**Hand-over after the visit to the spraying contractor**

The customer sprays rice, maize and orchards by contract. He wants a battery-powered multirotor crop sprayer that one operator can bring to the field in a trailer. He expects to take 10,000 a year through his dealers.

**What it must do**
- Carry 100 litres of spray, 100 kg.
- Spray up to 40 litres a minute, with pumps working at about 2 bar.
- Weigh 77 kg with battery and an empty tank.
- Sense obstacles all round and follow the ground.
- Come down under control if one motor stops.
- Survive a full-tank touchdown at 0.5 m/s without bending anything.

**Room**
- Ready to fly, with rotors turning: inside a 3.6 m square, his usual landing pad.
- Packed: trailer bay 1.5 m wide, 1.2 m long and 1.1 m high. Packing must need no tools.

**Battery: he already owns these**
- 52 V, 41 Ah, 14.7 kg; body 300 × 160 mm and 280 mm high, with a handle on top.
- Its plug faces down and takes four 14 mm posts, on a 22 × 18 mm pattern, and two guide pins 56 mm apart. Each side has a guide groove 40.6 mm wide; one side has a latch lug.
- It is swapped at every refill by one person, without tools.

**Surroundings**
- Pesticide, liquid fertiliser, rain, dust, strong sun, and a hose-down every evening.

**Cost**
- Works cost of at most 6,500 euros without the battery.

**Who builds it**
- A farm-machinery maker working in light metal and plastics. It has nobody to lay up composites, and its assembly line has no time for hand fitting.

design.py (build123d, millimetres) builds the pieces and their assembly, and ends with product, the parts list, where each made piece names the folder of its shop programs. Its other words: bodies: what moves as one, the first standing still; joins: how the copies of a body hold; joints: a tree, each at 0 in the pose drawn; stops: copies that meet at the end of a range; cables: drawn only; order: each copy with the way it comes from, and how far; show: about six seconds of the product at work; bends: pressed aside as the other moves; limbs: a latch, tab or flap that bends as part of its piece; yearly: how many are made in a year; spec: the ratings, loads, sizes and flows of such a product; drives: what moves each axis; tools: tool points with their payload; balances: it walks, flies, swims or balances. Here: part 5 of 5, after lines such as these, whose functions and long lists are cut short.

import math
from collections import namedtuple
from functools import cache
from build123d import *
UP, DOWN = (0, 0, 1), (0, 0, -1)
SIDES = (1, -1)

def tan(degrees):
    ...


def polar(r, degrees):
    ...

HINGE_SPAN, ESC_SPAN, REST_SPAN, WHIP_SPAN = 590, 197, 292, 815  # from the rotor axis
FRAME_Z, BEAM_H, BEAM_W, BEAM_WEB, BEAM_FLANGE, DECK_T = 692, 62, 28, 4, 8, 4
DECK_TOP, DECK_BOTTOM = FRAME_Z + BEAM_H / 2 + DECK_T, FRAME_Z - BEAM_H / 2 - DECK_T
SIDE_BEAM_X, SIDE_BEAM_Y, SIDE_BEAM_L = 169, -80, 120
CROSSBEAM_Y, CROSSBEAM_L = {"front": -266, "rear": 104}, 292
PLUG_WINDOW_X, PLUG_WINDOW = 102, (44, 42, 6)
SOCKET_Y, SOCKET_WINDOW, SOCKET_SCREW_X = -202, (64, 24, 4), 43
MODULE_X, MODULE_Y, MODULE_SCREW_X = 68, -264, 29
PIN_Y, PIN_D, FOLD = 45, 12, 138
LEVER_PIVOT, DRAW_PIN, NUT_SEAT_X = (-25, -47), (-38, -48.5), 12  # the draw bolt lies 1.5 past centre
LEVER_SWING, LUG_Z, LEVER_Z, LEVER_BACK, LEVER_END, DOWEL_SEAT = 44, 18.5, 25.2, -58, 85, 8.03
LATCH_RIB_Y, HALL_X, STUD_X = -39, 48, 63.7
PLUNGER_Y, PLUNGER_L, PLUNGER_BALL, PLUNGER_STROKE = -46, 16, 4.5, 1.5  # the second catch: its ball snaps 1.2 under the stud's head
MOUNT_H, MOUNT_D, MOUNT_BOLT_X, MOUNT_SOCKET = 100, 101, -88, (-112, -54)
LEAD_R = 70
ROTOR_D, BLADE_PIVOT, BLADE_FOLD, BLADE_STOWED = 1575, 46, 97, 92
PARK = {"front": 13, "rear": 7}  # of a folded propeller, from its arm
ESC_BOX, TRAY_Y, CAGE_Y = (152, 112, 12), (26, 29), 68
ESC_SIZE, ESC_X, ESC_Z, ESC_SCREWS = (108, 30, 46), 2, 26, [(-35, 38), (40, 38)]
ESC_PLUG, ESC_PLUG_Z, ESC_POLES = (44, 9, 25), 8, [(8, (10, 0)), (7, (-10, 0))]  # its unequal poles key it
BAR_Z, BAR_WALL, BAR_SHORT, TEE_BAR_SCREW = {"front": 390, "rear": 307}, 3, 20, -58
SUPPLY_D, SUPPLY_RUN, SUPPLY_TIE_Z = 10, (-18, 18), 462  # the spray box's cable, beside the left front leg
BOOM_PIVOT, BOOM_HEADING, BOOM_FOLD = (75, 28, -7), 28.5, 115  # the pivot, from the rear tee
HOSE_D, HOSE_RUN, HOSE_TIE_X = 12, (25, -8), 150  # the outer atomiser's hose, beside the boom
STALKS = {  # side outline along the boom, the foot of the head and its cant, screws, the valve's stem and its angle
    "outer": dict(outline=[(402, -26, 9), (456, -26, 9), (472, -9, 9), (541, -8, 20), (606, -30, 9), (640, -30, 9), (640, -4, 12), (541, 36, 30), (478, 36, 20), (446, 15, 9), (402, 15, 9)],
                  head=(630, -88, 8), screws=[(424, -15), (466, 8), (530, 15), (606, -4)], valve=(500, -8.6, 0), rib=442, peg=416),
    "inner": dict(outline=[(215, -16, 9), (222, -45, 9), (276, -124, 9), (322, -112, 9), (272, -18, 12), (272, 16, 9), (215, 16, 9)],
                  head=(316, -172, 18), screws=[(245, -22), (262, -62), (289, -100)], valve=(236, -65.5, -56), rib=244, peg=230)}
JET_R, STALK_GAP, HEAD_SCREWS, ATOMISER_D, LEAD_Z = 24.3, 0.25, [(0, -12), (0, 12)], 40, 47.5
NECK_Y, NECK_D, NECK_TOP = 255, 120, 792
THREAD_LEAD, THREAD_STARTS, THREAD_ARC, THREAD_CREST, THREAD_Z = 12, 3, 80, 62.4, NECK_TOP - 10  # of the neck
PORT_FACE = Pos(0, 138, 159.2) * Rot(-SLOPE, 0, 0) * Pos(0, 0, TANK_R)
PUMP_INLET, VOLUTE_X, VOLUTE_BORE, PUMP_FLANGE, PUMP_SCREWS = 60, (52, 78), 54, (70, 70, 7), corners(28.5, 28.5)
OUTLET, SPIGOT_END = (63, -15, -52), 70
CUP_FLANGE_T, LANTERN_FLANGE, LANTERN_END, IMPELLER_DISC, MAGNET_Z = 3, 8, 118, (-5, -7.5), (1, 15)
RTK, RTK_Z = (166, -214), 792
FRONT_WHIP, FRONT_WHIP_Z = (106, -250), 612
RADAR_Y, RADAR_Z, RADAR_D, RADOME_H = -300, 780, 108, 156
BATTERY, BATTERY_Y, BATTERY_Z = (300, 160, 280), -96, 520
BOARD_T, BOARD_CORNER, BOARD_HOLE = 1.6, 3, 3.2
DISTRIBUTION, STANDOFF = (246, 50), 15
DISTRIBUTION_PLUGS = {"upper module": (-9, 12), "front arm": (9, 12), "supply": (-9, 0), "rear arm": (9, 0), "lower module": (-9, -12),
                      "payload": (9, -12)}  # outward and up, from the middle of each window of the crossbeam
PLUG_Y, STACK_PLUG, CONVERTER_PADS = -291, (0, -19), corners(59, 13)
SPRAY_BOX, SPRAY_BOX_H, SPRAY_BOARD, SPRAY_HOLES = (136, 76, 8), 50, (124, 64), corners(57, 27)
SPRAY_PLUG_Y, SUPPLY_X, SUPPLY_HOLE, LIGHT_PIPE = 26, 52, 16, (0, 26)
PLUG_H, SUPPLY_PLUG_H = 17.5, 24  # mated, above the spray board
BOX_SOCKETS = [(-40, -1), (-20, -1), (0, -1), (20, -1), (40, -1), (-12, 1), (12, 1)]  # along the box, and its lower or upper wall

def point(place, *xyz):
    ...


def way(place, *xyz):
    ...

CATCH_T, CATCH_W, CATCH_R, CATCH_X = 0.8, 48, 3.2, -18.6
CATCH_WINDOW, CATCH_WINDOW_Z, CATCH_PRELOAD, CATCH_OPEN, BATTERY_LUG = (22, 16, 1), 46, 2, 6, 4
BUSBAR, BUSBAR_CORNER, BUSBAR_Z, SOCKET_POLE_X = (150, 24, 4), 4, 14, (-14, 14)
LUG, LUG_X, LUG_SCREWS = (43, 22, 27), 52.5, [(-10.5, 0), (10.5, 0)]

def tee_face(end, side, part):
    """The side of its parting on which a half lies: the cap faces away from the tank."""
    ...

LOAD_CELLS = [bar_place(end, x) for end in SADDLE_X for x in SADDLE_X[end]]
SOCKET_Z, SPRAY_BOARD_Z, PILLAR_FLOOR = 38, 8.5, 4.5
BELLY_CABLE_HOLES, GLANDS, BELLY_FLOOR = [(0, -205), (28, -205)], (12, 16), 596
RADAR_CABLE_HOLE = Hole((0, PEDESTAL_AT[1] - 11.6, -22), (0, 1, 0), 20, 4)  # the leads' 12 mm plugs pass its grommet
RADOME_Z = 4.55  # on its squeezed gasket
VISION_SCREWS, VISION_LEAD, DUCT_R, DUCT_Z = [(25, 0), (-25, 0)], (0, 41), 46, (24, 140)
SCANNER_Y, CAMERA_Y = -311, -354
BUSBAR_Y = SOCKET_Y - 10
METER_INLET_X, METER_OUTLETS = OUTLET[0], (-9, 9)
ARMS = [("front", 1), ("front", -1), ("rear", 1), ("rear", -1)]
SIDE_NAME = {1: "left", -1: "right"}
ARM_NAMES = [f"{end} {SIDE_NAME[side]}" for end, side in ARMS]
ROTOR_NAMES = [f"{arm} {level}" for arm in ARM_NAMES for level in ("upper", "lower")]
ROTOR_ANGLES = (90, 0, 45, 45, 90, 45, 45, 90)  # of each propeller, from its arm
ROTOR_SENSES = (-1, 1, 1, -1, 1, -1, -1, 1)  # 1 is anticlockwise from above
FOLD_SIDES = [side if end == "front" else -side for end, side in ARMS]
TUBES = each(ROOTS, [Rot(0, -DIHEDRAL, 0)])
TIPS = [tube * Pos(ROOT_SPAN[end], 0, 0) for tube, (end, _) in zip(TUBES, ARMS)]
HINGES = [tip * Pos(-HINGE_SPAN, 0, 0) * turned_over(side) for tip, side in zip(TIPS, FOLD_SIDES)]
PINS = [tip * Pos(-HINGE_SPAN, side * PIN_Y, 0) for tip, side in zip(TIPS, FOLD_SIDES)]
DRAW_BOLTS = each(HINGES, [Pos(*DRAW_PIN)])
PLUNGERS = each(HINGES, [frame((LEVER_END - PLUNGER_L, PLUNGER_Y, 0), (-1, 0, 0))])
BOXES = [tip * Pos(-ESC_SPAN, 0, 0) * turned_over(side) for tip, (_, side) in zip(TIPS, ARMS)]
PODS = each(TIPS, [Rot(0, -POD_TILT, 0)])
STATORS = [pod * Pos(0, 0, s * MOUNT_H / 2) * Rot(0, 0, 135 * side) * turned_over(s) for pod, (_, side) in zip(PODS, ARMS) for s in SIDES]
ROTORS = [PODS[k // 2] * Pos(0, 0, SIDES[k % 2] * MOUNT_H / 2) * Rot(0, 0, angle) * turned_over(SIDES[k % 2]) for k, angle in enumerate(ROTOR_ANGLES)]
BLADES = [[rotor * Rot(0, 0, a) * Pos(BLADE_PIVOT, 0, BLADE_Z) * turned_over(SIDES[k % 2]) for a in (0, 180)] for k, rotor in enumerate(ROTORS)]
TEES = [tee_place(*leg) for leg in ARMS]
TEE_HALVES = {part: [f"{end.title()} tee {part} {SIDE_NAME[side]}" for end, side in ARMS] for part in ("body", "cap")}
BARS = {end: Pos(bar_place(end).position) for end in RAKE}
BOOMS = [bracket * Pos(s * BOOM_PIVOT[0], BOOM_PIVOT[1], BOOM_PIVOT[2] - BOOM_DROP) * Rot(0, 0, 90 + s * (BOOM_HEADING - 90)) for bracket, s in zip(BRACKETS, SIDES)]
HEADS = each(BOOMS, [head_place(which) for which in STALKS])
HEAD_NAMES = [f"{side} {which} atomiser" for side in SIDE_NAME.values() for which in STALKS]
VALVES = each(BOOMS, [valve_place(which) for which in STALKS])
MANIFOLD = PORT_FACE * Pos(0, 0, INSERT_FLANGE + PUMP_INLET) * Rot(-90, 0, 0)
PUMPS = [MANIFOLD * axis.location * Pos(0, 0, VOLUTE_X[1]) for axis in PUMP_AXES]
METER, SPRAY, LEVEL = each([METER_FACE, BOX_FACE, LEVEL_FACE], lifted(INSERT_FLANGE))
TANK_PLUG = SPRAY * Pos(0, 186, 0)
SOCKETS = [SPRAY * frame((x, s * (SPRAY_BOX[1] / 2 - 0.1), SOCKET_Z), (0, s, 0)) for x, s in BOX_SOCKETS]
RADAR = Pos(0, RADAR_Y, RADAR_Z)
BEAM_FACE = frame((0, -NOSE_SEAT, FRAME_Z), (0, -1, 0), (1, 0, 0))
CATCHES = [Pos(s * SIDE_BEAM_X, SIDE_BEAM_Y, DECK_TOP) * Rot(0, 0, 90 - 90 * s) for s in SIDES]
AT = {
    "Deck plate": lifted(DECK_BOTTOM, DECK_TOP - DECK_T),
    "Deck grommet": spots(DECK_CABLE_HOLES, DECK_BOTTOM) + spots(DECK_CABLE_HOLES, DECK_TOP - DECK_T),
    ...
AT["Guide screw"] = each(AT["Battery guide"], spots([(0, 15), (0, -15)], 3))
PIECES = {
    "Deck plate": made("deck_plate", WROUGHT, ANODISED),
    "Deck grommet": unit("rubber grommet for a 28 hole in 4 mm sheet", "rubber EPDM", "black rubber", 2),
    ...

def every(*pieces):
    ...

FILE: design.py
def share(k, count, *pieces):
    """The copies that belong to one of so many arms, rotors, booms or pumps."""
    return [f"{piece}-{k * n + i + 1}" for piece in pieces for n in [len(AT[piece]) // count] for i in range(n)]


def blades_of(k):
    """Both blades of a rotor, each with its shell."""
    hand = "CCW" if ROTOR_SENSES[k] > 0 else "CW"
    return list(zip(*(share(ROTOR_SENSES[:k].count(ROTOR_SENSES[k]), 4, f"{piece} {hand}") for piece in ("Propeller blade", "Blade shell"))))


BODIES, JOINTS, STOPS, DRIVES = {"frame": every("Deck plate")}, [], [], []


def hinge(name, on, parts, place, sense=1, **more):
    """A body and the hinge that carries it, about the z axis of the place."""
    BODIES[name] = parts
    JOINTS.append({"name": name, "type": "hinge", "on": on, "moves": name, "at": list(place.position), "axis": list(way(place, 0, 0, sense)), **more})


def slide(*body, **more):
    hinge(*body, type="slide", **more)


def drive(name, by, rated, peak, rpm):
    DRIVES.append({"joint": name, "by": by, "rated": rated, "peak": peak, "speed": 6 * rpm})


PARKED = {f"{name} rotor": ROTOR_SENSES[k] * (90 - side * PARK[end] - ROTOR_ANGLES[k]) for k, name in enumerate(ROTOR_NAMES) for end, side in [ARMS[k // 2]]}
BLADES_IN = {f"{name} blade {i + 1}": s * BLADE_STOWED for name in ROTOR_NAMES for i, s in enumerate(SIDES)}
RELEASED = {f"{arm} catch": PLUNGER_STROKE for arm in ARM_NAMES}
UNLATCHED = {f"{arm} latch": LEVER_SWING for arm in ARM_NAMES}

for k, arm in enumerate(ARM_NAMES):
    outer = share(k, 4, "Hinge knuckle", "Hinge bush", "Latch sensor", "Latch sensor nut", "Catch stud",
                  "Outer tube", "Knuckle bolt", "Controller plug", "Motor mount", "Mount bolt", "Mount nut", "Controller tray",
                  "Speed controller", "Controller screw", "Status lamp", "Controller cage", "Cage screw", "Controller fairing", "Fairing screw", "Stator hub",
                  "Stator", "Stator winding", "Bearing outer ring", "Motor guard", "Guard screw", "Motor screw")
    outer += share(k, 4, "Hinge liner")[1:] + every("Arm rest")[k:k + 1]
    front_first = {f"{ARM_NAMES[k - 2]} arm": FOLD} if k > 1 else {}
    hinge(f"{arm} arm", "frame", outer, PINS[k], FOLD_SIDES[k], range=[0, FOLD], after={**PARKED, **BLADES_IN, **UNLATCHED, **front_first},
          holds_by=share(k, 4, "Draw nut", "Hinge knuckle"))  # the nut is set to a draw of 3 kN
    hinge(f"{arm} latch", "frame", share(k, 4, "Latch lever", "Draw pin", "Latch magnet", "Catch plunger"), HINGES[k] * Pos(*LEVER_PIVOT), -1,
          range=[0, LEVER_SWING], after={f"{arm} catch": PLUNGER_STROKE}, holds_by=share(k, 4, "Draw nut", "Hinge knuckle"))  # over centre
    slide(f"{arm} catch", f"{arm} latch", share(k, 4, "Catch ball"), PLUNGERS[k], -1, range=[0, PLUNGER_STROKE])
    hinge(f"{arm} draw bolt", f"{arm} latch", share(k, 4, "Draw bolt", "Draw nut"), DRAW_BOLTS[k], range=[-0.6, 33.6], after={f"{arm} latch": LEVER_SWING},
          holds_by="hand")
    STOPS += [{"joint": f"{arm} arm", "at": at, "between": share(k, 4, "Hinge knuckle", "Hinge fork")} for at in (0, FOLD)]

for k, name in enumerate(ROTOR_NAMES):
    turning = share(k, 8, "Rotor bell", "Magnet ring", "Rotor shaft", "Bearing inner ring", "Bearing spacer", "Shaft circlip", "Cooling cover", "Blade seat", "Blade washer",
                    "Blade sleeve", "Blade spring", "Blade plate", "Seat screw", "Blade bolt")
    hinge(f"{name} rotor", f"{ARM_NAMES[k // 2]} arm", turning, PODS[k // 2] * Pos(0, 0, SIDES[k % 2] * MOUNT_H / 2), ROTOR_SENSES[k])
    # With a full tank the rotors hover at 1900 rpm and 14 to 15 N m on average; the rear ones need up to 16 until the tank has begun to drain.
    drive(f"{name} rotor", share(k, 8, "Stator", "Magnet ring"), 14, 32, 3000)
    for i, blade in enumerate(blades_of(k)):
        hinge(f"{name} blade {i + 1}", f"{name} rotor", list(blade), BLADES[k][i], range=[-BLADE_FOLD, BLADE_FOLD],
              holds_by=[share(k, 8, "Blade washer")[i], blade[1 - k % 2]])

for k, s in enumerate(SIDES):
    boom, pump = f"{SIDE_NAME[s]} boom", f"{SIDE_NAME[s]} pump"
    swinging = share(k, 2, "Boom root", "Boom tube", "Outer stalk cap", "Outer stalk body", "Inner stalk cap", "Inner stalk body", "Stalk screw", "Spray valve",
                     "Valve hose clip", "Feed pipe", "Feed hose clip", "Hose tie", "Atomiser motor", "Mist disc", "Atomiser screw")
    hinge(boom, "frame", swinging, BOOMS[k], -s, range=[0, BOOM_FOLD], holds_by=[share(k, 2, "Boom washer")[0], swinging[0]])
    STOPS += [{"joint": boom, "at": at, "between": [swinging[0], f"Boom bracket {SIDE_NAME[s]}-1"]} for at in (0, BOOM_FOLD)]
    # Motor and impeller are two rotors that the magnets keep in step through the cup
    hinge(pump, "frame", share(k, 2, "Pump motor shaft", "Drive magnet", "Impeller magnet", "Impeller"), PUMPS[k], s)
    drive(pump, share(k, 2, "Pump motor", "Pump motor shaft"), 0.2, 0.4, 9000)

for k, name in enumerate(HEAD_NAMES):
    hinge(name, f"{SIDE_NAME[SIDES[k // 2]]} boom", share(k, 4, "Atomiser shaft", "Spray disc", "Disc washer", "Disc screw"), HEADS[k], -1)
    drive(name, share(k, 4, "Atomiser motor", "Atomiser shaft"), 0.2, 0.3, 10000)

hinge("radar", "frame", every("Radar motor shaft", "Radar panel", "Radar set screw"), RADAR)
drive("radar", every("Radar motor", "Radar motor shaft"), 0.03, 0.06, 900)
hinge("filler lid", "frame", every("Tank lid", "Lid seal", "Breather"), AT["Tank lid"][0], type="screw", pitch=THREAD_LEAD, range=[0, THREAD_ARC], comes_out=True,
      holds_by=every("Lid seal", "Tank"))
slide("battery", "frame", every("Battery"), Pos(0, BATTERY_Y, FRAME_Z), range=[0, 300], comes_out=True, after={"battery latch": CATCH_OPEN},
      holds_by="hand")  # lifted by its handle; let go, it drops back and latches


def joined(how, *pairs):
    """Each copy of the first piece with its share of the second."""
    return [[one, other, how] for a, b in pairs for k, one in enumerate(every(a)) for other in share(k, len(AT[a]), b)]


STALK_HALVES = [f"{which.title()} stalk {half}" for which in STALKS for half in ("cap", "body")]
INNER_TUBES = every("Front inner tube", "Rear inner tube")
JOINS = [
    *[[tube, fitting, "glue"] for k, tube in enumerate(INNER_TUBES) for fitting in share(k, 4, "Arm root", "Hinge fork")],
    *[[rest, tube, "glue"] for rest, tube in zip(every("Arm rest"), every("Outer tube"))],
    *[[half, liner, "glue"] for k in range(4) for half, liner in zip(share(k, 4, "Hinge fork", "Hinge knuckle"), share(k, 4, "Hinge liner"))],
    *joined("glue", ("Outer tube", "Hinge knuckle"), ("Outer tube", "Motor mount"), ("Rear inner tube", "Whip collar"), ("Stator hub", "Stator"),
            ("Rotor bell", "Magnet ring"), ("Skid", "Foot shoe"), ("Skid", "Leg bumper"), ("Boom root", "Boom tube"), ("Latch lever", "Latch magnet")),
    *joined("glue", ("Propeller blade CCW", "Blade shell CCW"), ("Propeller blade CW", "Blade shell CW")),  # toughened epoxy on plasma-treated faces
    *joined("glue", ("Latch lever", "Draw pin"), ("Hinge fork", "Lever pin"), ("Pump motor shaft", "Drive magnet")),  # retaining compound
    *joined("press", ("Hinge knuckle", "Hinge bush"), ("Stator hub", "Bearing outer ring"), ("Rotor bell", "Rotor shaft")),
    *joined("glue", ("Spray box lid", "Box seal"), ("Spray box", "Heat pad"), ("Avionics cover", "Converter pad"), ("Radome", "Lead duct")),  # self-adhesive
    ["Crossbeam-1", "Avionics seal-1", "glue"],
    *[["Crossbeam-1", grommet, "snap"] for grommet in every("Entry grommet")],
    *joined("snap", ("Avionics cover", "Avionics vent"), ("Busbar boot", "Busbar"), ("Speed controller", "Controller plug")),
    *[[seat, washer, "glue"] for k, seat in enumerate(every("Blade seat")) for washer in share(k, 8, "Blade washer")[:2]],  # so that only their PTFE faces slide
    *[[insert, "Tank-1", "stake"] for insert in every("Tank insert")],
    *joined("overmould", ("Impeller", "Impeller magnet")),
    *joined("crimp", ("Pump manifold", "Pump hose clip"), ("Flow meter", "Meter inlet clip"), ("Flow meter", "Meter outlet clip"), ("Spray valve", "Valve hose clip"),
            ("Feed pipe", "Feed hose clip")),  # the hose lies between each clip and its spigot
    ["Load cell-3", "Cradle circlip-1", "snap"],
    ["Skid-1", "Cable tie-1", "tie"], *joined("tie", ("Boom tube", "Hose tie")),
    *joined("snap", ("Rotor shaft", "Shaft circlip"), ("Tank", "Port grommet"), ("Tank lid", "Breather"), ("Spray box", "Box socket"),
            ("Spray box lid", "Supply socket"), ("Spray box lid", "Light pipe"), ("Deck plate", "Deck grommet"), ("Radar base", "Radar grommet")),
    *joined("clamp", ("Outer tube", "Controller tray"), ("Outer tube", "Controller fairing"), *[("Boom tube", half) for half in STALK_HALVES]),
    *[[tube, half, "clamp"] for names in TEE_HALVES.values() for k, half in enumerate(every(*names))
      for tube in (f"Skid-{k % 2 + 1}", f"{ARMS[k][0].title()} crossbar-1")],
]


# ======================================================================== order of assembly
OUT, IN, BACK, FRONT = (1, 0, 0), (-1, 0, 0), (0, 1, 0), (0, -1, 0)


def put(parts, side=None, travel=30, place=Pos()):
    """The parts come from this side of the place."""
    return {"put": parts, "from": list(way(place, *side)), "travel": travel} if side else {"put": parts}


def fit(parts, travel=30, side=UP):
    """Each comes along its own axis, as a screw does; those that come the same way share a step."""
    steps = {}
    for part in parts:
        piece, number = part.rsplit("-", 1)
        steps.setdefault(tuple(round(v, 5) + 0 for v in way(AT[piece][int(number) - 1], *side)), []).append(part)
    return [{"put": together, "from": list(direction), "travel": travel} for direction, together in steps.items()]


GROUPS = []


def group(name, *steps):
    GROUPS.append({"group": name, "steps": list(steps)})
    return [f"@{name}"]


def lift_motor(k):
    own, at = lambda *pieces: share(k, 8, *pieces), STATORS[k]
    bell = group(f"{ROTOR_NAMES[k]} bell", put(own("Rotor bell")), put(own("Magnet ring"), DOWN, 20, at), *fit(own("Rotor shaft"), 85))
    rings = own("Bearing outer ring", "Bearing inner ring")
    return group(f"{ROTOR_NAMES[k]} motor", put(own("Stator hub")), *fit(rings[::2], 20, DOWN), *fit(own("Bearing spacer"), 35), *fit(rings[1::2], 20),
                 *fit(own("Stator", "Stator winding"), 45),
                 *fit(own("Motor guard"), 25, DOWN), *fit(own("Guard screw")), put(bell, UP, 55, at), *fit(own("Shaft circlip"), 10, DOWN))


def propeller(k):
    own = lambda *pieces: share(k, 8, *pieces)
    blades = [put(group(f"{ROTOR_NAMES[k]} bonded blade {i + 1}", put([blade]), *fit([shell], 20, DOWN)), UP, 50, ROTORS[k])
              for i, (blade, shell) in enumerate(blades_of(k))]
    return [*fit(own("Cooling cover")), *fit(own("Blade seat")), *fit(own("Blade sleeve")), *fit(own("Blade washer")[:2]), *blades,
            *fit(own("Blade washer")[2:]), *fit(own("Blade spring")), *fit(own("Blade plate")), *fit(own("Seat screw", "Blade bolt"), 45)]


def inner_arm(k):
    own = lambda *pieces: share(k, 4, *pieces)
    aerial = [*fit([f"Whip collar-{k - 1}"], 230), *fit([f"Rear antenna-{k - 1}"], 15, DOWN)] if k > 1 else []
    return group(f"{ARM_NAMES[k]} inner arm", put(own("Arm root")), *fit([INNER_TUBES[k]], 90, OUT), *fit(own("Root cross bolt")),
                 *aerial, *fit(own("Hinge fork"), 90, OUT), *fit(own("Fork bolt")), *fit(own("Hinge liner")[:1]))


def outer_arm(k):
    own, box = lambda *pieces: share(k, 4, *pieces), BOXES[k]
    controllers = group(f"{ARM_NAMES[k]} controllers", put(own("Controller tray")), put(own("Speed controller", "Status lamp"), BACK, 20, box),
                        *fit(own("Controller screw")), put(own("Controller cage"), BACK, 40, box), *fit(own("Cage screw")), *fit(own("Controller plug")))
    motors = [step for m in (2 * k, 2 * k + 1) for step in (put(lift_motor(m), UP, 20, STATORS[m]), *fit(share(m, 8, "Motor screw"), 90))]
    return group(f"{ARM_NAMES[k]} outer arm", put(own("Hinge knuckle")), *fit(own("Hinge bush")), *fit(own("Outer tube"), 80, OUT), *fit(own("Knuckle bolt")),
                 *fit(own("Hinge liner")[1:], 30, DOWN), *[put([rest], OUT, 260, box) for rest in every("Arm rest")[k:k + 1]], put(own("Motor mount"), OUT, 70, box),
                 *fit(own("Mount bolt"), 75), *fit(own("Mount nut")), put(controllers, BACK, 40, box), put(own("Controller fairing"), FRONT, 40, box),
                 *fit(own("Fairing screw"), 40), *fit(own("Latch sensor")), *fit(own("Latch sensor nut", "Catch stud")), *motors)


def hang_arm(k):
    own, at = lambda *pieces: share(k, 4, *pieces), HINGES[k]
    bolt = group(f"{ARM_NAMES[k]} tie", put(own("Draw bolt")), *fit(own("Draw nut")))
    latch = group(f"{ARM_NAMES[k]} lever", put(own("Latch lever")), put(bolt, BACK, 25, at), *fit(own("Draw pin", "Latch magnet"), 55))
    return [put(outer_arm(k), OUT, 40, at), *fit(own("Hinge pin"), 95), *fit(own("Hinge nut")),
            put(latch, FRONT, 30, at), *fit(own("Lever pin")), *fit(own("Catch plunger", "Catch ball"), 30, DOWN)]


def skid(k):
    side = SIDE_NAME[SIDES[k]]
    return group(f"{side} skid", put(share(k, 2, "Skid")), *fit(share(k, 2, "Leg bumper"), 400), *fit(share(k, 2, "Foot shoe"), 40, OUT),
                 *fit(every(f"Front leg socket {side}", f"Rear leg socket {side}"), 80), *fit(every("Leg bolt")[k::2], 55), *fit(every("Leg nut")[k::2]))


def pump(k):
    own, side = lambda *pieces: share(k, 2, *pieces), SIDE_NAME[SIDES[k]]
    wheel = group(f"{side} pump wheel", put(own("Impeller magnet")), *fit(own("Impeller"), 50, DOWN))  # it is moulded through the magnet
    dry = group(f"{side} dry end", put(own("Pump lantern")), *fit(own("Pump motor", "Pump motor shaft")), *fit(own("Pump motor screw"), 45), *fit(own("Drive magnet"), 35, DOWN))
    return [*fit(own("Pump seal", "Pump spindle"), 35), *fit(own("Thrust washer"), 50), put(wheel, UP, 50, PUMPS[k]), *fit(own("Isolating cup")),
            put(dry, UP, 30, PUMPS[k]), put(own("Pump nut")[:2], BACK, 50, PUMPS[k]), put(own("Pump nut")[2:], FRONT, 50, PUMPS[k]),
            *fit(own("Pump screw"), 80)]


def spray_tank():
    pumps = group("pumps", put(every("Pump manifold")), *pump(0), *pump(1), *fit(every("Strainer"), 70, DOWN), *fit(every("Pump hose clip"), 10))
    lid = group("box lid", put(every("Spray box lid")), *fit(every("Light pipe", "Supply socket")), *fit(every("Box seal"), 30, DOWN))
    box = group("spray control", put(every("Spray box")), *fit(every("Heat pad")), *fit(every("Spray board")), *fit(every("Box socket")), put(lid, UP, 30, SPRAY),
                *fit(every("Box washer")), *fit(every("Box screw"), 60))
    cradle = group("rear mount", put(["Load cell-3"]), *fit(every("Tank cradle"), 80, DOWN), *fit(every("Cradle circlip")))
    return group("spray tank", put(every("Tank")), *fit(every("Tank insert"), 20), *fit(every("Port grommet")), put(pumps, UP, 30, PORT_FACE), put(box, UP, 120, SPRAY),
                 *fit(every("Flow meter", "Level switch", "Tank plug"), 80), {"put": cradle, "path": [[0, 30, 0], [0, 260, -30]]},
                 *fit(every("Tank screw"), 20), *fit(every("Meter inlet clip", "Meter outlet clip"), 10))


def weighing_bar(end):
    cells = slice(0, 2) if end == "front" else slice(2, 3)
    saddles = every("Tank saddle")
    front = [*fit(every("Load cell")[cells]), *fit(every("Saddle screw"), 50), *fit(every("Work lamp", "Lamp lens"), 30, DOWN), *fit(every("Lamp screw"), 45)]
    return group(f"{end} weighing bar", put(every(f"{end.title()} crossbar")), *fit(saddles[::2][cells] + saddles[1::2][cells]), *(front if end == "front" else []))


def hang_boom(k):
    own, at = lambda *pieces: share(k, 2, *pieces), BOOMS[k]
    boom = group(f"{SIDE_NAME[SIDES[k]]} lance", put(own("Boom root")), put(own("Boom tube"), OUT, 60, at), put(own("Outer stalk body", "Inner stalk body"), BACK, 30, at),
                 put(own("Atomiser motor", "Atomiser shaft"), FRONT, 30, at), put(own("Feed pipe", "Spray valve"), FRONT, 30, at),
                 put(own("Outer stalk cap", "Inner stalk cap"), FRONT, 30, at), *fit(own("Mist disc"), 25, DOWN), *fit(own("Stalk screw", "Atomiser screw")),
                 *fit(own("Spray disc"), 20, DOWN), *fit(own("Disc washer"), 10, DOWN), *fit(own("Disc screw")), *fit(own("Valve hose clip", "Feed hose clip"), 10),
                 *fit(own("Boom washer"), 10), *fit(own("Boom pressure washer"), 10))
    return [put(boom, (SIDES[k], 0, 0), 50), *fit(own("Boom sleeve")), *fit(own("Boom bolt"), 75), *[put([spring], UP) for spring in own("Boom spring")],
            *fit(own("Boom nut"))]


def airframe():
    lower, upper = ([put(share(k, 2, "Deck plate")), *fit(share(k, 2, "Deck grommet"), 12)] for k in range(2))
    deck = group("top deck", *upper, *fit(every("Battery socket"), 70), *fit(every("Socket screw")), *fit(every("Busbar")),
                 *fit(every("Cable lug"), 20, DOWN), *fit(every("Busbar screw")), *fit(every("Busbar boot"), 20))
    return [*lower, *fit(every("Side beam", "Crossbeam")), *fit(every("Lower deck screw")), *fit(every("Battery guide")), *fit(every("Guide screw")),
            *[put(inner_arm(k), UP, 100) for k in range(4)], put(deck, UP, 80), *fit(every("Battery catch")), *fit(every("Upper deck screw")),
            *[put(skid(k), DOWN, 40) for k in range(2)], *fit(every("Root bolt"), 85)]


def spray_system():
    def tee_halves(part):
        """Each slides up beside its leg and closes on it."""
        return [{"put": every(name), "path": [list(way(tee, *UP) * 16 * tee_face(*leg, part)), list(way(tee, *FRONT) * 50)]}
                for name, tee, leg in zip(TEE_HALVES[part], TEES, ARMS)]

    lid = group("filler lid", put(every("Tank lid")), *fit(every("Lid seal"), 35, DOWN), *fit(every("Breather")))
    return [{"put": spray_tank(), "path": [[0, 0, -100], [0, 60, 0], [0, 0, -750]]}, put(weighing_bar("front"), FRONT, 120), put(weighing_bar("rear"), BACK, 220),
            *fit(every("Rear radar"), 200), *fit(every("Saddle sleeve"), 55), *fit(every("Rear saddle screw"), 90), *tee_halves("body"),
            put(every("Boom bracket left"), OUT), put(every("Boom bracket right"), IN), *tee_halves("cap"), *fit(every("Tee screw", "Crossbar screw"), 60),
            *hang_boom(0), *hang_boom(1), {"put": every("Hose tie", "Cable tie"), "in_place": "tied"},
            {"put": lid, "path": [[0, 0, THREAD_LEAD * THREAD_ARC / 360], [0, 0, 30]], "lead": THREAD_LEAD, "at": [0, NECK_Y, NECK_TOP]}]


def nose():
    sensors = group("chin sensors", put(every("Sensor plate")), *fit(every("Laser scanner", "Pilot camera"), 20, DOWN), *fit(every("Sensor screw")))
    hood = group("hood", put(every("Top cover")), *fit(every("Positioning antenna")), *fit(every("Positioning antenna nut"), 70))
    belly = group("belly", put(every("Belly cover")), *fit(every("Front antenna"), 20, DOWN), *fit(every("Signal gland", "Supply gland")),
                  *fit(every("Front antenna nut", "Signal gland nut", "Supply gland nut"), 65))
    dome = group("dome", put(every("Radome")), {"put": every("Lead duct"), "path": [[0, -10, 0], [0, 0, -150]]},
                 *fit(every("Vision head")), *fit(every("Vision screw"), 165))
    foot = group("radar foot", put(every("Radar base")), *fit(every("Radar grommet"), 10, DOWN))
    cover = group("avionics lid", put(every("Avionics cover")), *fit(every("Avionics vent")), *fit(every("Converter pad"), 30, DOWN))
    standoffs = every("Board standoff")
    # The nose and belly covers go on last: until then the leads of radar and vision head are drawn down through the grommet and plugged in.
    return [*fit(standoffs[:6] + every("Entry grommet", "Avionics seal")), put(every("Distribution board"), FRONT), *fit(standoffs[6:]),
            put(every("Avionics board"), FRONT), *fit(every("Board screw")), put(cover, FRONT, 50), *fit(every("Avionics washer")), *fit(every("Avionics screw")),
            *fit(every("Radio module", "Positioning module", "Vision computer", "Inertial module", "Spray fuse")), *fit(every("Module screw", "Fuse screw")),
            put(sensors, DOWN), *fit(every("Sensor plate screw")), put(hood, UP, 60), put(every("Rear cover"), UP, 40), *fit(every("Cover screw"), 65),
            put(foot, UP, 60), *fit(every("Radar base screw"), 85), *fit(every("Radar motor", "Radar motor shaft")), *fit(every("Radar motor screw")),
            *fit(every("Radome seal"), 40), *fit(every("Radar panel")), *fit(every("Radar set screw")), put(dome, UP, 145), *fit(every("Radome screw")),
            put(belly, DOWN, 60), *fit(every("Belly screw"), 60), put(every("Nose cover"), FRONT, 130), *fit(every("Nose screw"), 60)]


LINE = [*airframe(), *nose(), *spray_system(), *[step for k in range(4) for step in hang_arm(k)], *[step for k in range(8) for step in propeller(k)],
        put(every("Battery"), UP, 300)]


# ======================================================================== cables and hoses
RED, JACKET, HOSE = "#a01818 rubber", "black rubber", "#c9c28a plastic"


def on(body, place, *points):
    return [(body, point(place, *p)) for p in points]


def fixed(*points):
    return on("frame", Pos(), *points)


def lead(d, stations, finish=JACKET):
    """A cable along straight runs, whose corners are bent to a little over three diameters."""
    bodies, points = zip(*stations)
    runs = [(b - a).normalized() for a, b in zip(points, points[1:])]
    through = [(bodies[0], points[0], runs[0])]
    for body, corner, before, after in zip(bodies[1:], points[1:], runs, runs[1:]):
        back = 3.2 * d * tan(before.get_angle(after) / 2)
        through += [(body, corner - before * back, before), (body, corner + after * back, after)]
    through.append((bodies[-1], points[-1], runs[-1]))
    apart = [a for a, b in zip(through, through[1:]) if (b[1] - a[1]).length > 1] + through[-1:]
    return {"d": d, "finish": finish, "through": [[body, list(at), list(run)] for body, at, run in apart]}


def other_side(stations):
    return [(body.replace("left", "right"), Vector(-at.X, at.Y, at.Z)) for body, at in stations]


def two_leads(d, stations, finish=JACKET):
    return [lead(d, stations, finish), lead(d, other_side(stations), finish)]


def plug(name, side=1, behind=0):
    """At a plug of the distribution board, or so far behind it."""
    x, z = DISTRIBUTION_PLUGS[name]
    return side * (PLUG_WINDOW_X + x), PLUG_Y + behind, FRAME_Z + z


COIL_X, COIL_R, COIL_TURNS = (56, 320), 16, 3  # from the hinge
BUNDLE, BRAID_D, BRAID_X = 3.6, 21, (-50, 50)  # through the hinge the leads lie close together, in a braided aramid sleeve
LUG_END = LUG_X + LUG[0] / 2


def coil(y, z, u):
    """A point of a lead in the outer tube. The harness is heat-set to a coil before it is drawn in: it pays out the 84 that the folded hinge
    takes, and pulls them back as the arm opens."""
    r = math.hypot(y, z)
    angle = math.degrees(math.atan2(z, y)) + 360 * COIL_TURNS * u * u * (3 - 2 * u)
    return Vector(COIL_X[0] + u * (COIL_X[1] - COIL_X[0]) - HINGE_SPAN, *polar(COIL_R + (r - COIL_R) * math.cos(math.pi * u) ** 6, angle))


def arm_cables(k):
    """Of a left arm and the one opposite."""
    arm, front, cables = f"{ARM_NAMES[k]} arm", k < 2, []

    def down_the_arm(d, start, y, z, end, finish=JACKET):
        inner = start + on("frame", TUBES[k], (-42, y, z)) + on("frame", TIPS[k], (-HINGE_SPAN - 14, y, z)) + on(arm, TIPS[k], (14 - HINGE_SPAN, y, z), coil(y, z, 0))
        coiled = [[arm, list(point(TIPS[k], *coil(y, z, u))), list(way(TIPS[k], *coil(y, z, u + 0.001) - coil(y, z, u)))] for u in (n / 24 for n in range(1, 24))]
        through = lead(d, inner)["through"] + coiled + lead(d, on(arm, TIPS[k], coil(y, z, 1)) + on(arm, BOXES[k], (-62, y, z), (-34, *end), (-ESC_PLUG[0] / 2, *end)))["through"]
        other = [[body.replace("left", "right"), [-at[0], *at[1:]], [-run[0], *run[1:]]] for body, at, run in through]
        return [{"d": d, "finish": finish, "through": points} for points in (through, other)]

    def past_the_battery(z, x=SIDE_BEAM_X):
        return [] if front else fixed((x - 37, -192, z), (x, -155, z), (x, -8, z))

    for pole, finish in zip(SIDES, (RED, JACKET)):
        for level in SIDES:
            z = FRAME_Z + pole * BUSBAR_Z + level * 4.5
            cables += down_the_arm(7, fixed((LUG_END, -206 if front else -192, z)) + past_the_battery(z), BUNDLE * pole, BUNDLE * level,
                                   (11.5 + BUNDLE * pole, ESC_PLUG_Z * level), finish)
    socket = "front arm" if front else "rear arm"
    cables += down_the_arm(4, fixed(plug(socket), plug(socket, 1, 44), (plug(socket)[0], -210 if front else -192, FRAME_Z)) + past_the_battery(FRAME_Z), 8, 0, (20, 4.5))
    cables += two_leads(BRAID_D, on("frame", HINGES[k], (BRAID_X[0], 0, 0), (-14, 0, 0)) + on(arm, HINGES[k], (14, 0, 0), (BRAID_X[1], 0, 0)))
    wall = -21 * FOLD_SIDES[k]
    cables += two_leads(2.5, on(arm, HINGES[k], (HALL_X, -26, 0), (HALL_X, -17, 0), (HALL_X + 40, -21, 0)) + on(arm, BOXES[k], (-26, wall, 0), (-26, TRAY_Y[1], -4)))
    inboard, outboard = ESC_X - ESC_SIZE[0] / 2, ESC_X + ESC_SIZE[0] / 2
    cables += two_leads(2.5, on(arm, BOXES[k], (inboard, 45, 12), (inboard - 10, 45, 12), (inboard - 10, 45, -12), (inboard, 45, -12)))
    cables += two_leads(2.5, on(arm, BOXES[k], (inboard, 36, 20), (-68, 36, 20)))
    x, y = polar(LEAD_R, 135)
    for level in SIDES:
        for aside, up in (polar(4.1, angle) for angle in (30, 150, 270)):
            z = level * (ESC_Z + up)
            cables += two_leads(7, on(arm, BOXES[k], (outboard, y + aside, z)) +
                                on(arm, PODS[k], (x - up, y + aside, z + 2.6), (x - up, y + aside, level * (MOUNT_H / 2 + 5))))
    return cables

def nose_cables():
    well, module, face, upper, lower = CROSSBEAM_Y["front"], MODULE_Y + 13, MODULE_Y - 13, DECK_TOP + 12, DECK_BOTTOM - 12
    grommet = RADAR_Z + RADAR_CABLE_HOLE.at[2]
    tap = lambda pole: (LUG_END, BUSBAR_Y + 13, FRAME_Z + pole * BUSBAR_Z)
    supply_x, _, supply_z = plug("supply")
    front_whip = fixed((*FRONT_WHIP, FRONT_WHIP_Z + 8), (*FRONT_WHIP, 634), (106, -240, 650), (106, -240, 738))
    rear_whip = on("frame", TIPS[2], (-WHIP_SPAN, 0, -36), (-WHIP_SPAN - 30, 0, -30)) + on("frame", TUBES[2], (90, -25, -20), (40, -46, -20), (-35, -46, -20)) + fixed(
        (175, -12, 688), (175, -156, 688), (132, -200, 688), (106, -226, 688), (106, -226, 738))
    aerial = fixed((*RTK, RTK_Z - 10), (*RTK, 741), (120, -245, 741))
    return [
        *[cable for pole, finish in zip(SIDES, (RED, JACKET))
          for cable in two_leads(2, fixed(tap(pole), (supply_x, -212, supply_z + pole), (supply_x, PLUG_Y, supply_z + pole)), finish)],
        *[lead(5, fixed(tap(pole), (100 + 3 * pole, -225, tap(pole)[2]), (100 + 3 * pole, -225, 634), (60, -220, 640), (36, SOCKET_Y - 6 + 3 * pole, lower)), finish)
          for pole, finish in zip(SIDES, (RED, JACKET))],
        *[cable for name, z in (("upper module", upper), ("lower module", lower))
          for cable in two_leads(4, fixed(plug(name), plug(name, 1, 58), (supply_x, -233, z), (MODULE_X + 4, module, z)))],
        lead(4, fixed(plug("payload"), plug("payload", 1, 59), (106, -232, grommet - 3), (60, -300, grommet - 3), (-3, -300, grommet - 3), (-3, well, grommet - 3),
                      (-3, well, RADAR_Z + 15), (-3, RADAR_Y + 16, RADAR_Z + 15))),
        # Ethernet: scanner, pilot camera and vision head to the vision computer, and on to the radio
        lead(3, fixed((43, SCANNER_Y, lower), (54, SCANNER_Y, lower), (54, face, lower))),
        lead(3, fixed((16, CAMERA_Y + 2, lower), (62, CAMERA_Y + 2, lower), (62, face, lower))),
        lead(3, fixed((70, face, lower), (70, -316, lower), (70, -316, grommet - 10), (3, -306, grommet + 3), (3, well + 4, grommet + 3), (3, well + 4, RADAR_Z + 8)) +
             on("frame", RADAR, (0, DUCT_R, 24), (0, DUCT_R, RADOME_Z + RADOME_H))),
        lead(3, fixed((88, module, lower), (99, -236, lower), (99, -236, upper), (88, module, upper))),
        lead(2, on("frame", BEAM_FACE, (*STACK_PLUG, STANDOFF + BOARD_T), (*STACK_PLUG, 2 * STANDOFF + BOARD_T))),  # the boards' stacking header
        lead(2, front_whip + fixed((86, module, 738))),
        lead(2, rear_whip + fixed((78, module, 738))),
        lead(2, other_side(front_whip) + fixed((-70, -246, 738), (40, -246, 738), (52, module, 738))),
        lead(2, other_side(rear_whip) + fixed((-70, -244, 735), (48, -244, 735), (62, module, 735))),
        lead(2, aerial + fixed((-45, -247, 741), (-56, module, 739))),
        lead(2, other_side(aerial) + fixed((-82, module, 739))),
    ]


def box_socket(k, out=20):
    return on("frame", SOCKETS[k], (0, 0, 26), (0, 0, 26 + out))


def spray_cables():
    boom, (outer, inner), (outer_head, inner_head) = "left boom", VALVES[:2], HEADS[:2]
    to_boom = box_socket(4) + fixed((140, -50, 192), (185, 150, 200), (262, 250, 252), (335, 305, 240)) + on(boom, BOOMS[0], (110, 0, -30))
    cables = [
        lead(SUPPLY_D, fixed((*BELLY_CABLE_HOLES[1], DECK_BOTTOM - 18), (*BELLY_CABLE_HOLES[1], 550)) + on("frame", AT["Cable tie"][0], (*SUPPLY_RUN, 45), (*SUPPLY_RUN, -18)) +
             fixed((240, -244, 365), (130, -262, 250)) + on("frame", AT["Supply socket"][0], (0, 0, 60), (0, 0, 26))),
        lead(4, fixed(plug("payload", -1), plug("payload", -1, 59), (-100, -230, 634), (*BELLY_CABLE_HOLES[0], 625), (*BELLY_CABLE_HOLES[0], 540)) + on("frame", TANK_PLUG, (0, 26, 13))),
        lead(4, on("frame", TANK_PLUG, (0, -26, 13), (0, -50, 13)) + box_socket(6)[::-1]),
        lead(3, box_socket(5, 12) + on("frame", BARS["front"], (-12, 60, -53), (-12, 30, -53))),
        *[lead(3, box_socket(5, 35) + fixed((s * 50, -215, 385), (s * 62, -252, BAR_Z["front"]), (s * 100, -252, BAR_Z["front"]))) for s in SIDES],
        lead(3, box_socket(2) + on("frame", LEVEL, (0, 30, 5), (0, 7, 5))),
        lead(4, box_socket(2, 28) + fixed((100, -50, 180), (130, 150, 182)) + on("frame", METER, (70, 36, 20), (70, 19, 20))),
        lead(3, on("frame", METER, (-10, -19, 12), (-10, -34, 12)) + on("frame", LOAD_CELLS[2], (-10, -29, 24))),
        lead(3, on("frame", METER, (45, -19, 20), (45, -40, 20)) + on("frame", LOAD_CELLS[2], (45, -55, -35), (45, -34, -35))),
        *two_leads(4, box_socket(3) + fixed((115, -45, 186), (160, 90, 184)) + on("frame", MANIFOLD, (175, 45, -20), (175, 14, -8), (LANTERN_END + 30, 14, -8))),
        *two_leads(4.5, to_boom + on(boom, BOOMS[0], (180, -28, -40)) + on(boom, inner, (0, -30, -10), (0, -11, -10))),
        *two_leads(4.5, to_boom + on(boom, BOOMS[0], (190, 21, 6), (290, 21, 6), (380, 21, -6)) + on(boom, outer, (0, 30, -10), (0, 11, -10))),
        *two_leads(4, on(boom, inner, (11, 0, -10), (30, 0, -10)) + on(boom, inner_head, (-46, 0, LEAD_Z), (-ATOMISER_D / 2, 0, LEAD_Z))),
        *two_leads(4, on(boom, outer, (11, 0, -10), (50, 0, -12)) + on(boom, outer_head, (-46, 0, LEAD_Z), (-ATOMISER_D / 2, 0, LEAD_Z))),
    ]
    board = SPRAY_BOARD_Z + BOARD_T
    for x, s in BOX_SOCKETS:
        cables.append(lead(2, on("frame", SPRAY, (x, s * (SPRAY_BOX[1] / 2 - 5), SOCKET_Z), *[(x, s * SPRAY_PLUG_Y, z) for z in (SOCKET_Z, board + PLUG_H, board + 3)])))
    for pole, finish in zip(SIDES, (RED, JACKET)):
        cables.append(lead(5, on("frame", SPRAY, *[(SUPPLY_X, -3.6 * pole, z) for z in (SPRAY_BOX_H - 2.5, board + SUPPLY_PLUG_H, board + 3)]), finish))
    return cables


def hoses():
    """17 x 13 from each pump to the flow meter, 12 x 8 from there through each valve to its disc. Each is drawn as far as its spigot's tip."""
    def off(clip, k, *distances):
        return on("left boom", AT[clip][k], *[(0, 0, z) for z in distances])

    near, far = (on("frame", METER, (92, y, 15), (135, y, 15)) for y in reversed(METER_OUTLETS))
    return [
        *two_leads(17, on("frame", MANIFOLD, OUTLET) + on("frame", METER, (METER_INLET_X, 0, 104), (METER_INLET_X, 0, 42))),
        *two_leads(HOSE_D, near + fixed((300, 295, 175), (375, 322, 225)) + off("Valve hose clip", 2, 50, 0), HOSE),
        *two_leads(HOSE_D, far + fixed((295, 310, 180), (368, 338, 230)) + on("left boom", BOOMS[0], (HOSE_TIE_X - 25, *HOSE_RUN), (300, *HOSE_RUN), (380, 12, -42)) +
                   off("Valve hose clip", 0, 44, 0), HOSE),
        *two_leads(HOSE_D, off("Valve hose clip", 3, 0) + off("Feed hose clip", 1, 16, 0), HOSE),
        *two_leads(HOSE_D, off("Valve hose clip", 1, 0) + off("Feed hose clip", 0, 44, 0), HOSE),
    ]


# ======================================================================== the product
def running(turns):
    """The rotors, pumps, atomisers and radar, so many turns on."""
    return {one["joint"]: 360 * turns + PARKED.get(one["joint"], 0) for one in DRIVES}


product = {
    "name": "Coaxial agricultural spraying drone",
    "yearly": 10000,
    "pieces": PIECES,
    "bodies": BODIES,
    "joins": JOINS,
    "joints": JOINTS,
    "stops": STOPS,
    "drives": DRIVES,
    "limbs": [{"name": "battery latch", "of": "Battery catch-1", "box": [[-25, -30, 5], [0, 30, 85]], "at": list(point(CATCHES[0], CATCH_X, 0, 5)),
               "axis": [0, 1, 0], "range": [0, CATCH_OPEN]}],
    "bends": [[catch, "Battery-1"] for catch in every("Battery catch")],
    "tools": [{"on": "Tank-1", "at": [0, 128, 449], "payload_kg": 100}],
    "balances": True,
    # Rails:
    #   52 V, 530 A in loaded hover, 900 A rated, 1600 A for seconds: battery (fuse and main switch inside, which cut every drive), socket, two busbars.
    #     A red and a black lead go to the plug of each of the eight 200 A speed controllers, and three phase wires from each to its motor, which runs
    #     sensorless and has no brake. All are 10 mm2 with a 200 C jacket: 63 A and 90 A in hover, and 2 C a second of warming at the 200 A peak.
    #   52 V, 28 A (46 A peak): busbars, 60 A spray fuse, 2 x 6 mm2 down the left leg, spray board; from there by a 10 A fuse each to the two pump
    #     motors (4.2 A) and the four atomiser motors (4.6 A), whose drivers are built in and take a PWM signal. Nothing that flies hangs on it.
    #   12 V, 4 x 4 A: 75 V converters on the distribution board, behind a surge clamp, a filter and a fuse each, fed by two pairs of leads. Two feed the
    #     flight rail through diodes (1.2 A: avionics board, radio, positioning and inertial modules), the second also the rear radar; the third feeds
    #     the vision computer, which passes it on to lidar, camera and vision head; the fourth the radar with its motor. Each arm's status lamp and
    #     latch sensor hang on the second or fourth by a resettable fuse and a six-core lead.
    #   Signals: three CAN buses (speed controllers; modules; radars and spray system), a spare PWM line to each controller, Ethernet for video.
    #   12 V, 4 A: a like converter on the spray board, for the four valves and the work lamp (a MOSFET each), flow meter and level switch.
    #     Each valve's plug passes its atomiser's cores on; the flow meter's passes on those of the rear load cell and radar.
    #   3.3 V, 0.3 A: a regulator on the avionics board and one on the spray board, for processors, inertial sensor, barometer and load cells.
    "cables": [*arm_cables(0), *arm_cables(2), *nose_cables(), *spray_cables(), *hoses()],
    "order": GROUPS + LINE,
    "show": [
        {"move": running(3), "seconds": 3.5, "steady": True},
        {"move": {**BLADES_IN, **RELEASED}, "seconds": 0.6},
        {"move": UNLATCHED, "seconds": 0.3},
        {"move": {**dict.fromkeys(RELEASED, 0), "left boom": BOOM_FOLD, "right boom": BOOM_FOLD, "front left arm": FOLD, "front right arm": FOLD}, "seconds": 1.2},
        {"move": {"rear left arm": FOLD, "rear right arm": FOLD}, "seconds": 1.2},
    ],
    "spec": {
        "grams": 77000,
        "size": [None, None, 975],
        "volts": 52,
        "flows": [{"of": "water", "bar": 2, "in": list(point(MANIFOLD, 0, PUMP_INLET - 3, 0)), "out": list(point(MANIFOLD, s * OUTLET[0], OUTLET[1], OUTLET[2] + 3)), "bore": 5}
                  for s in SIDES],
    },
}
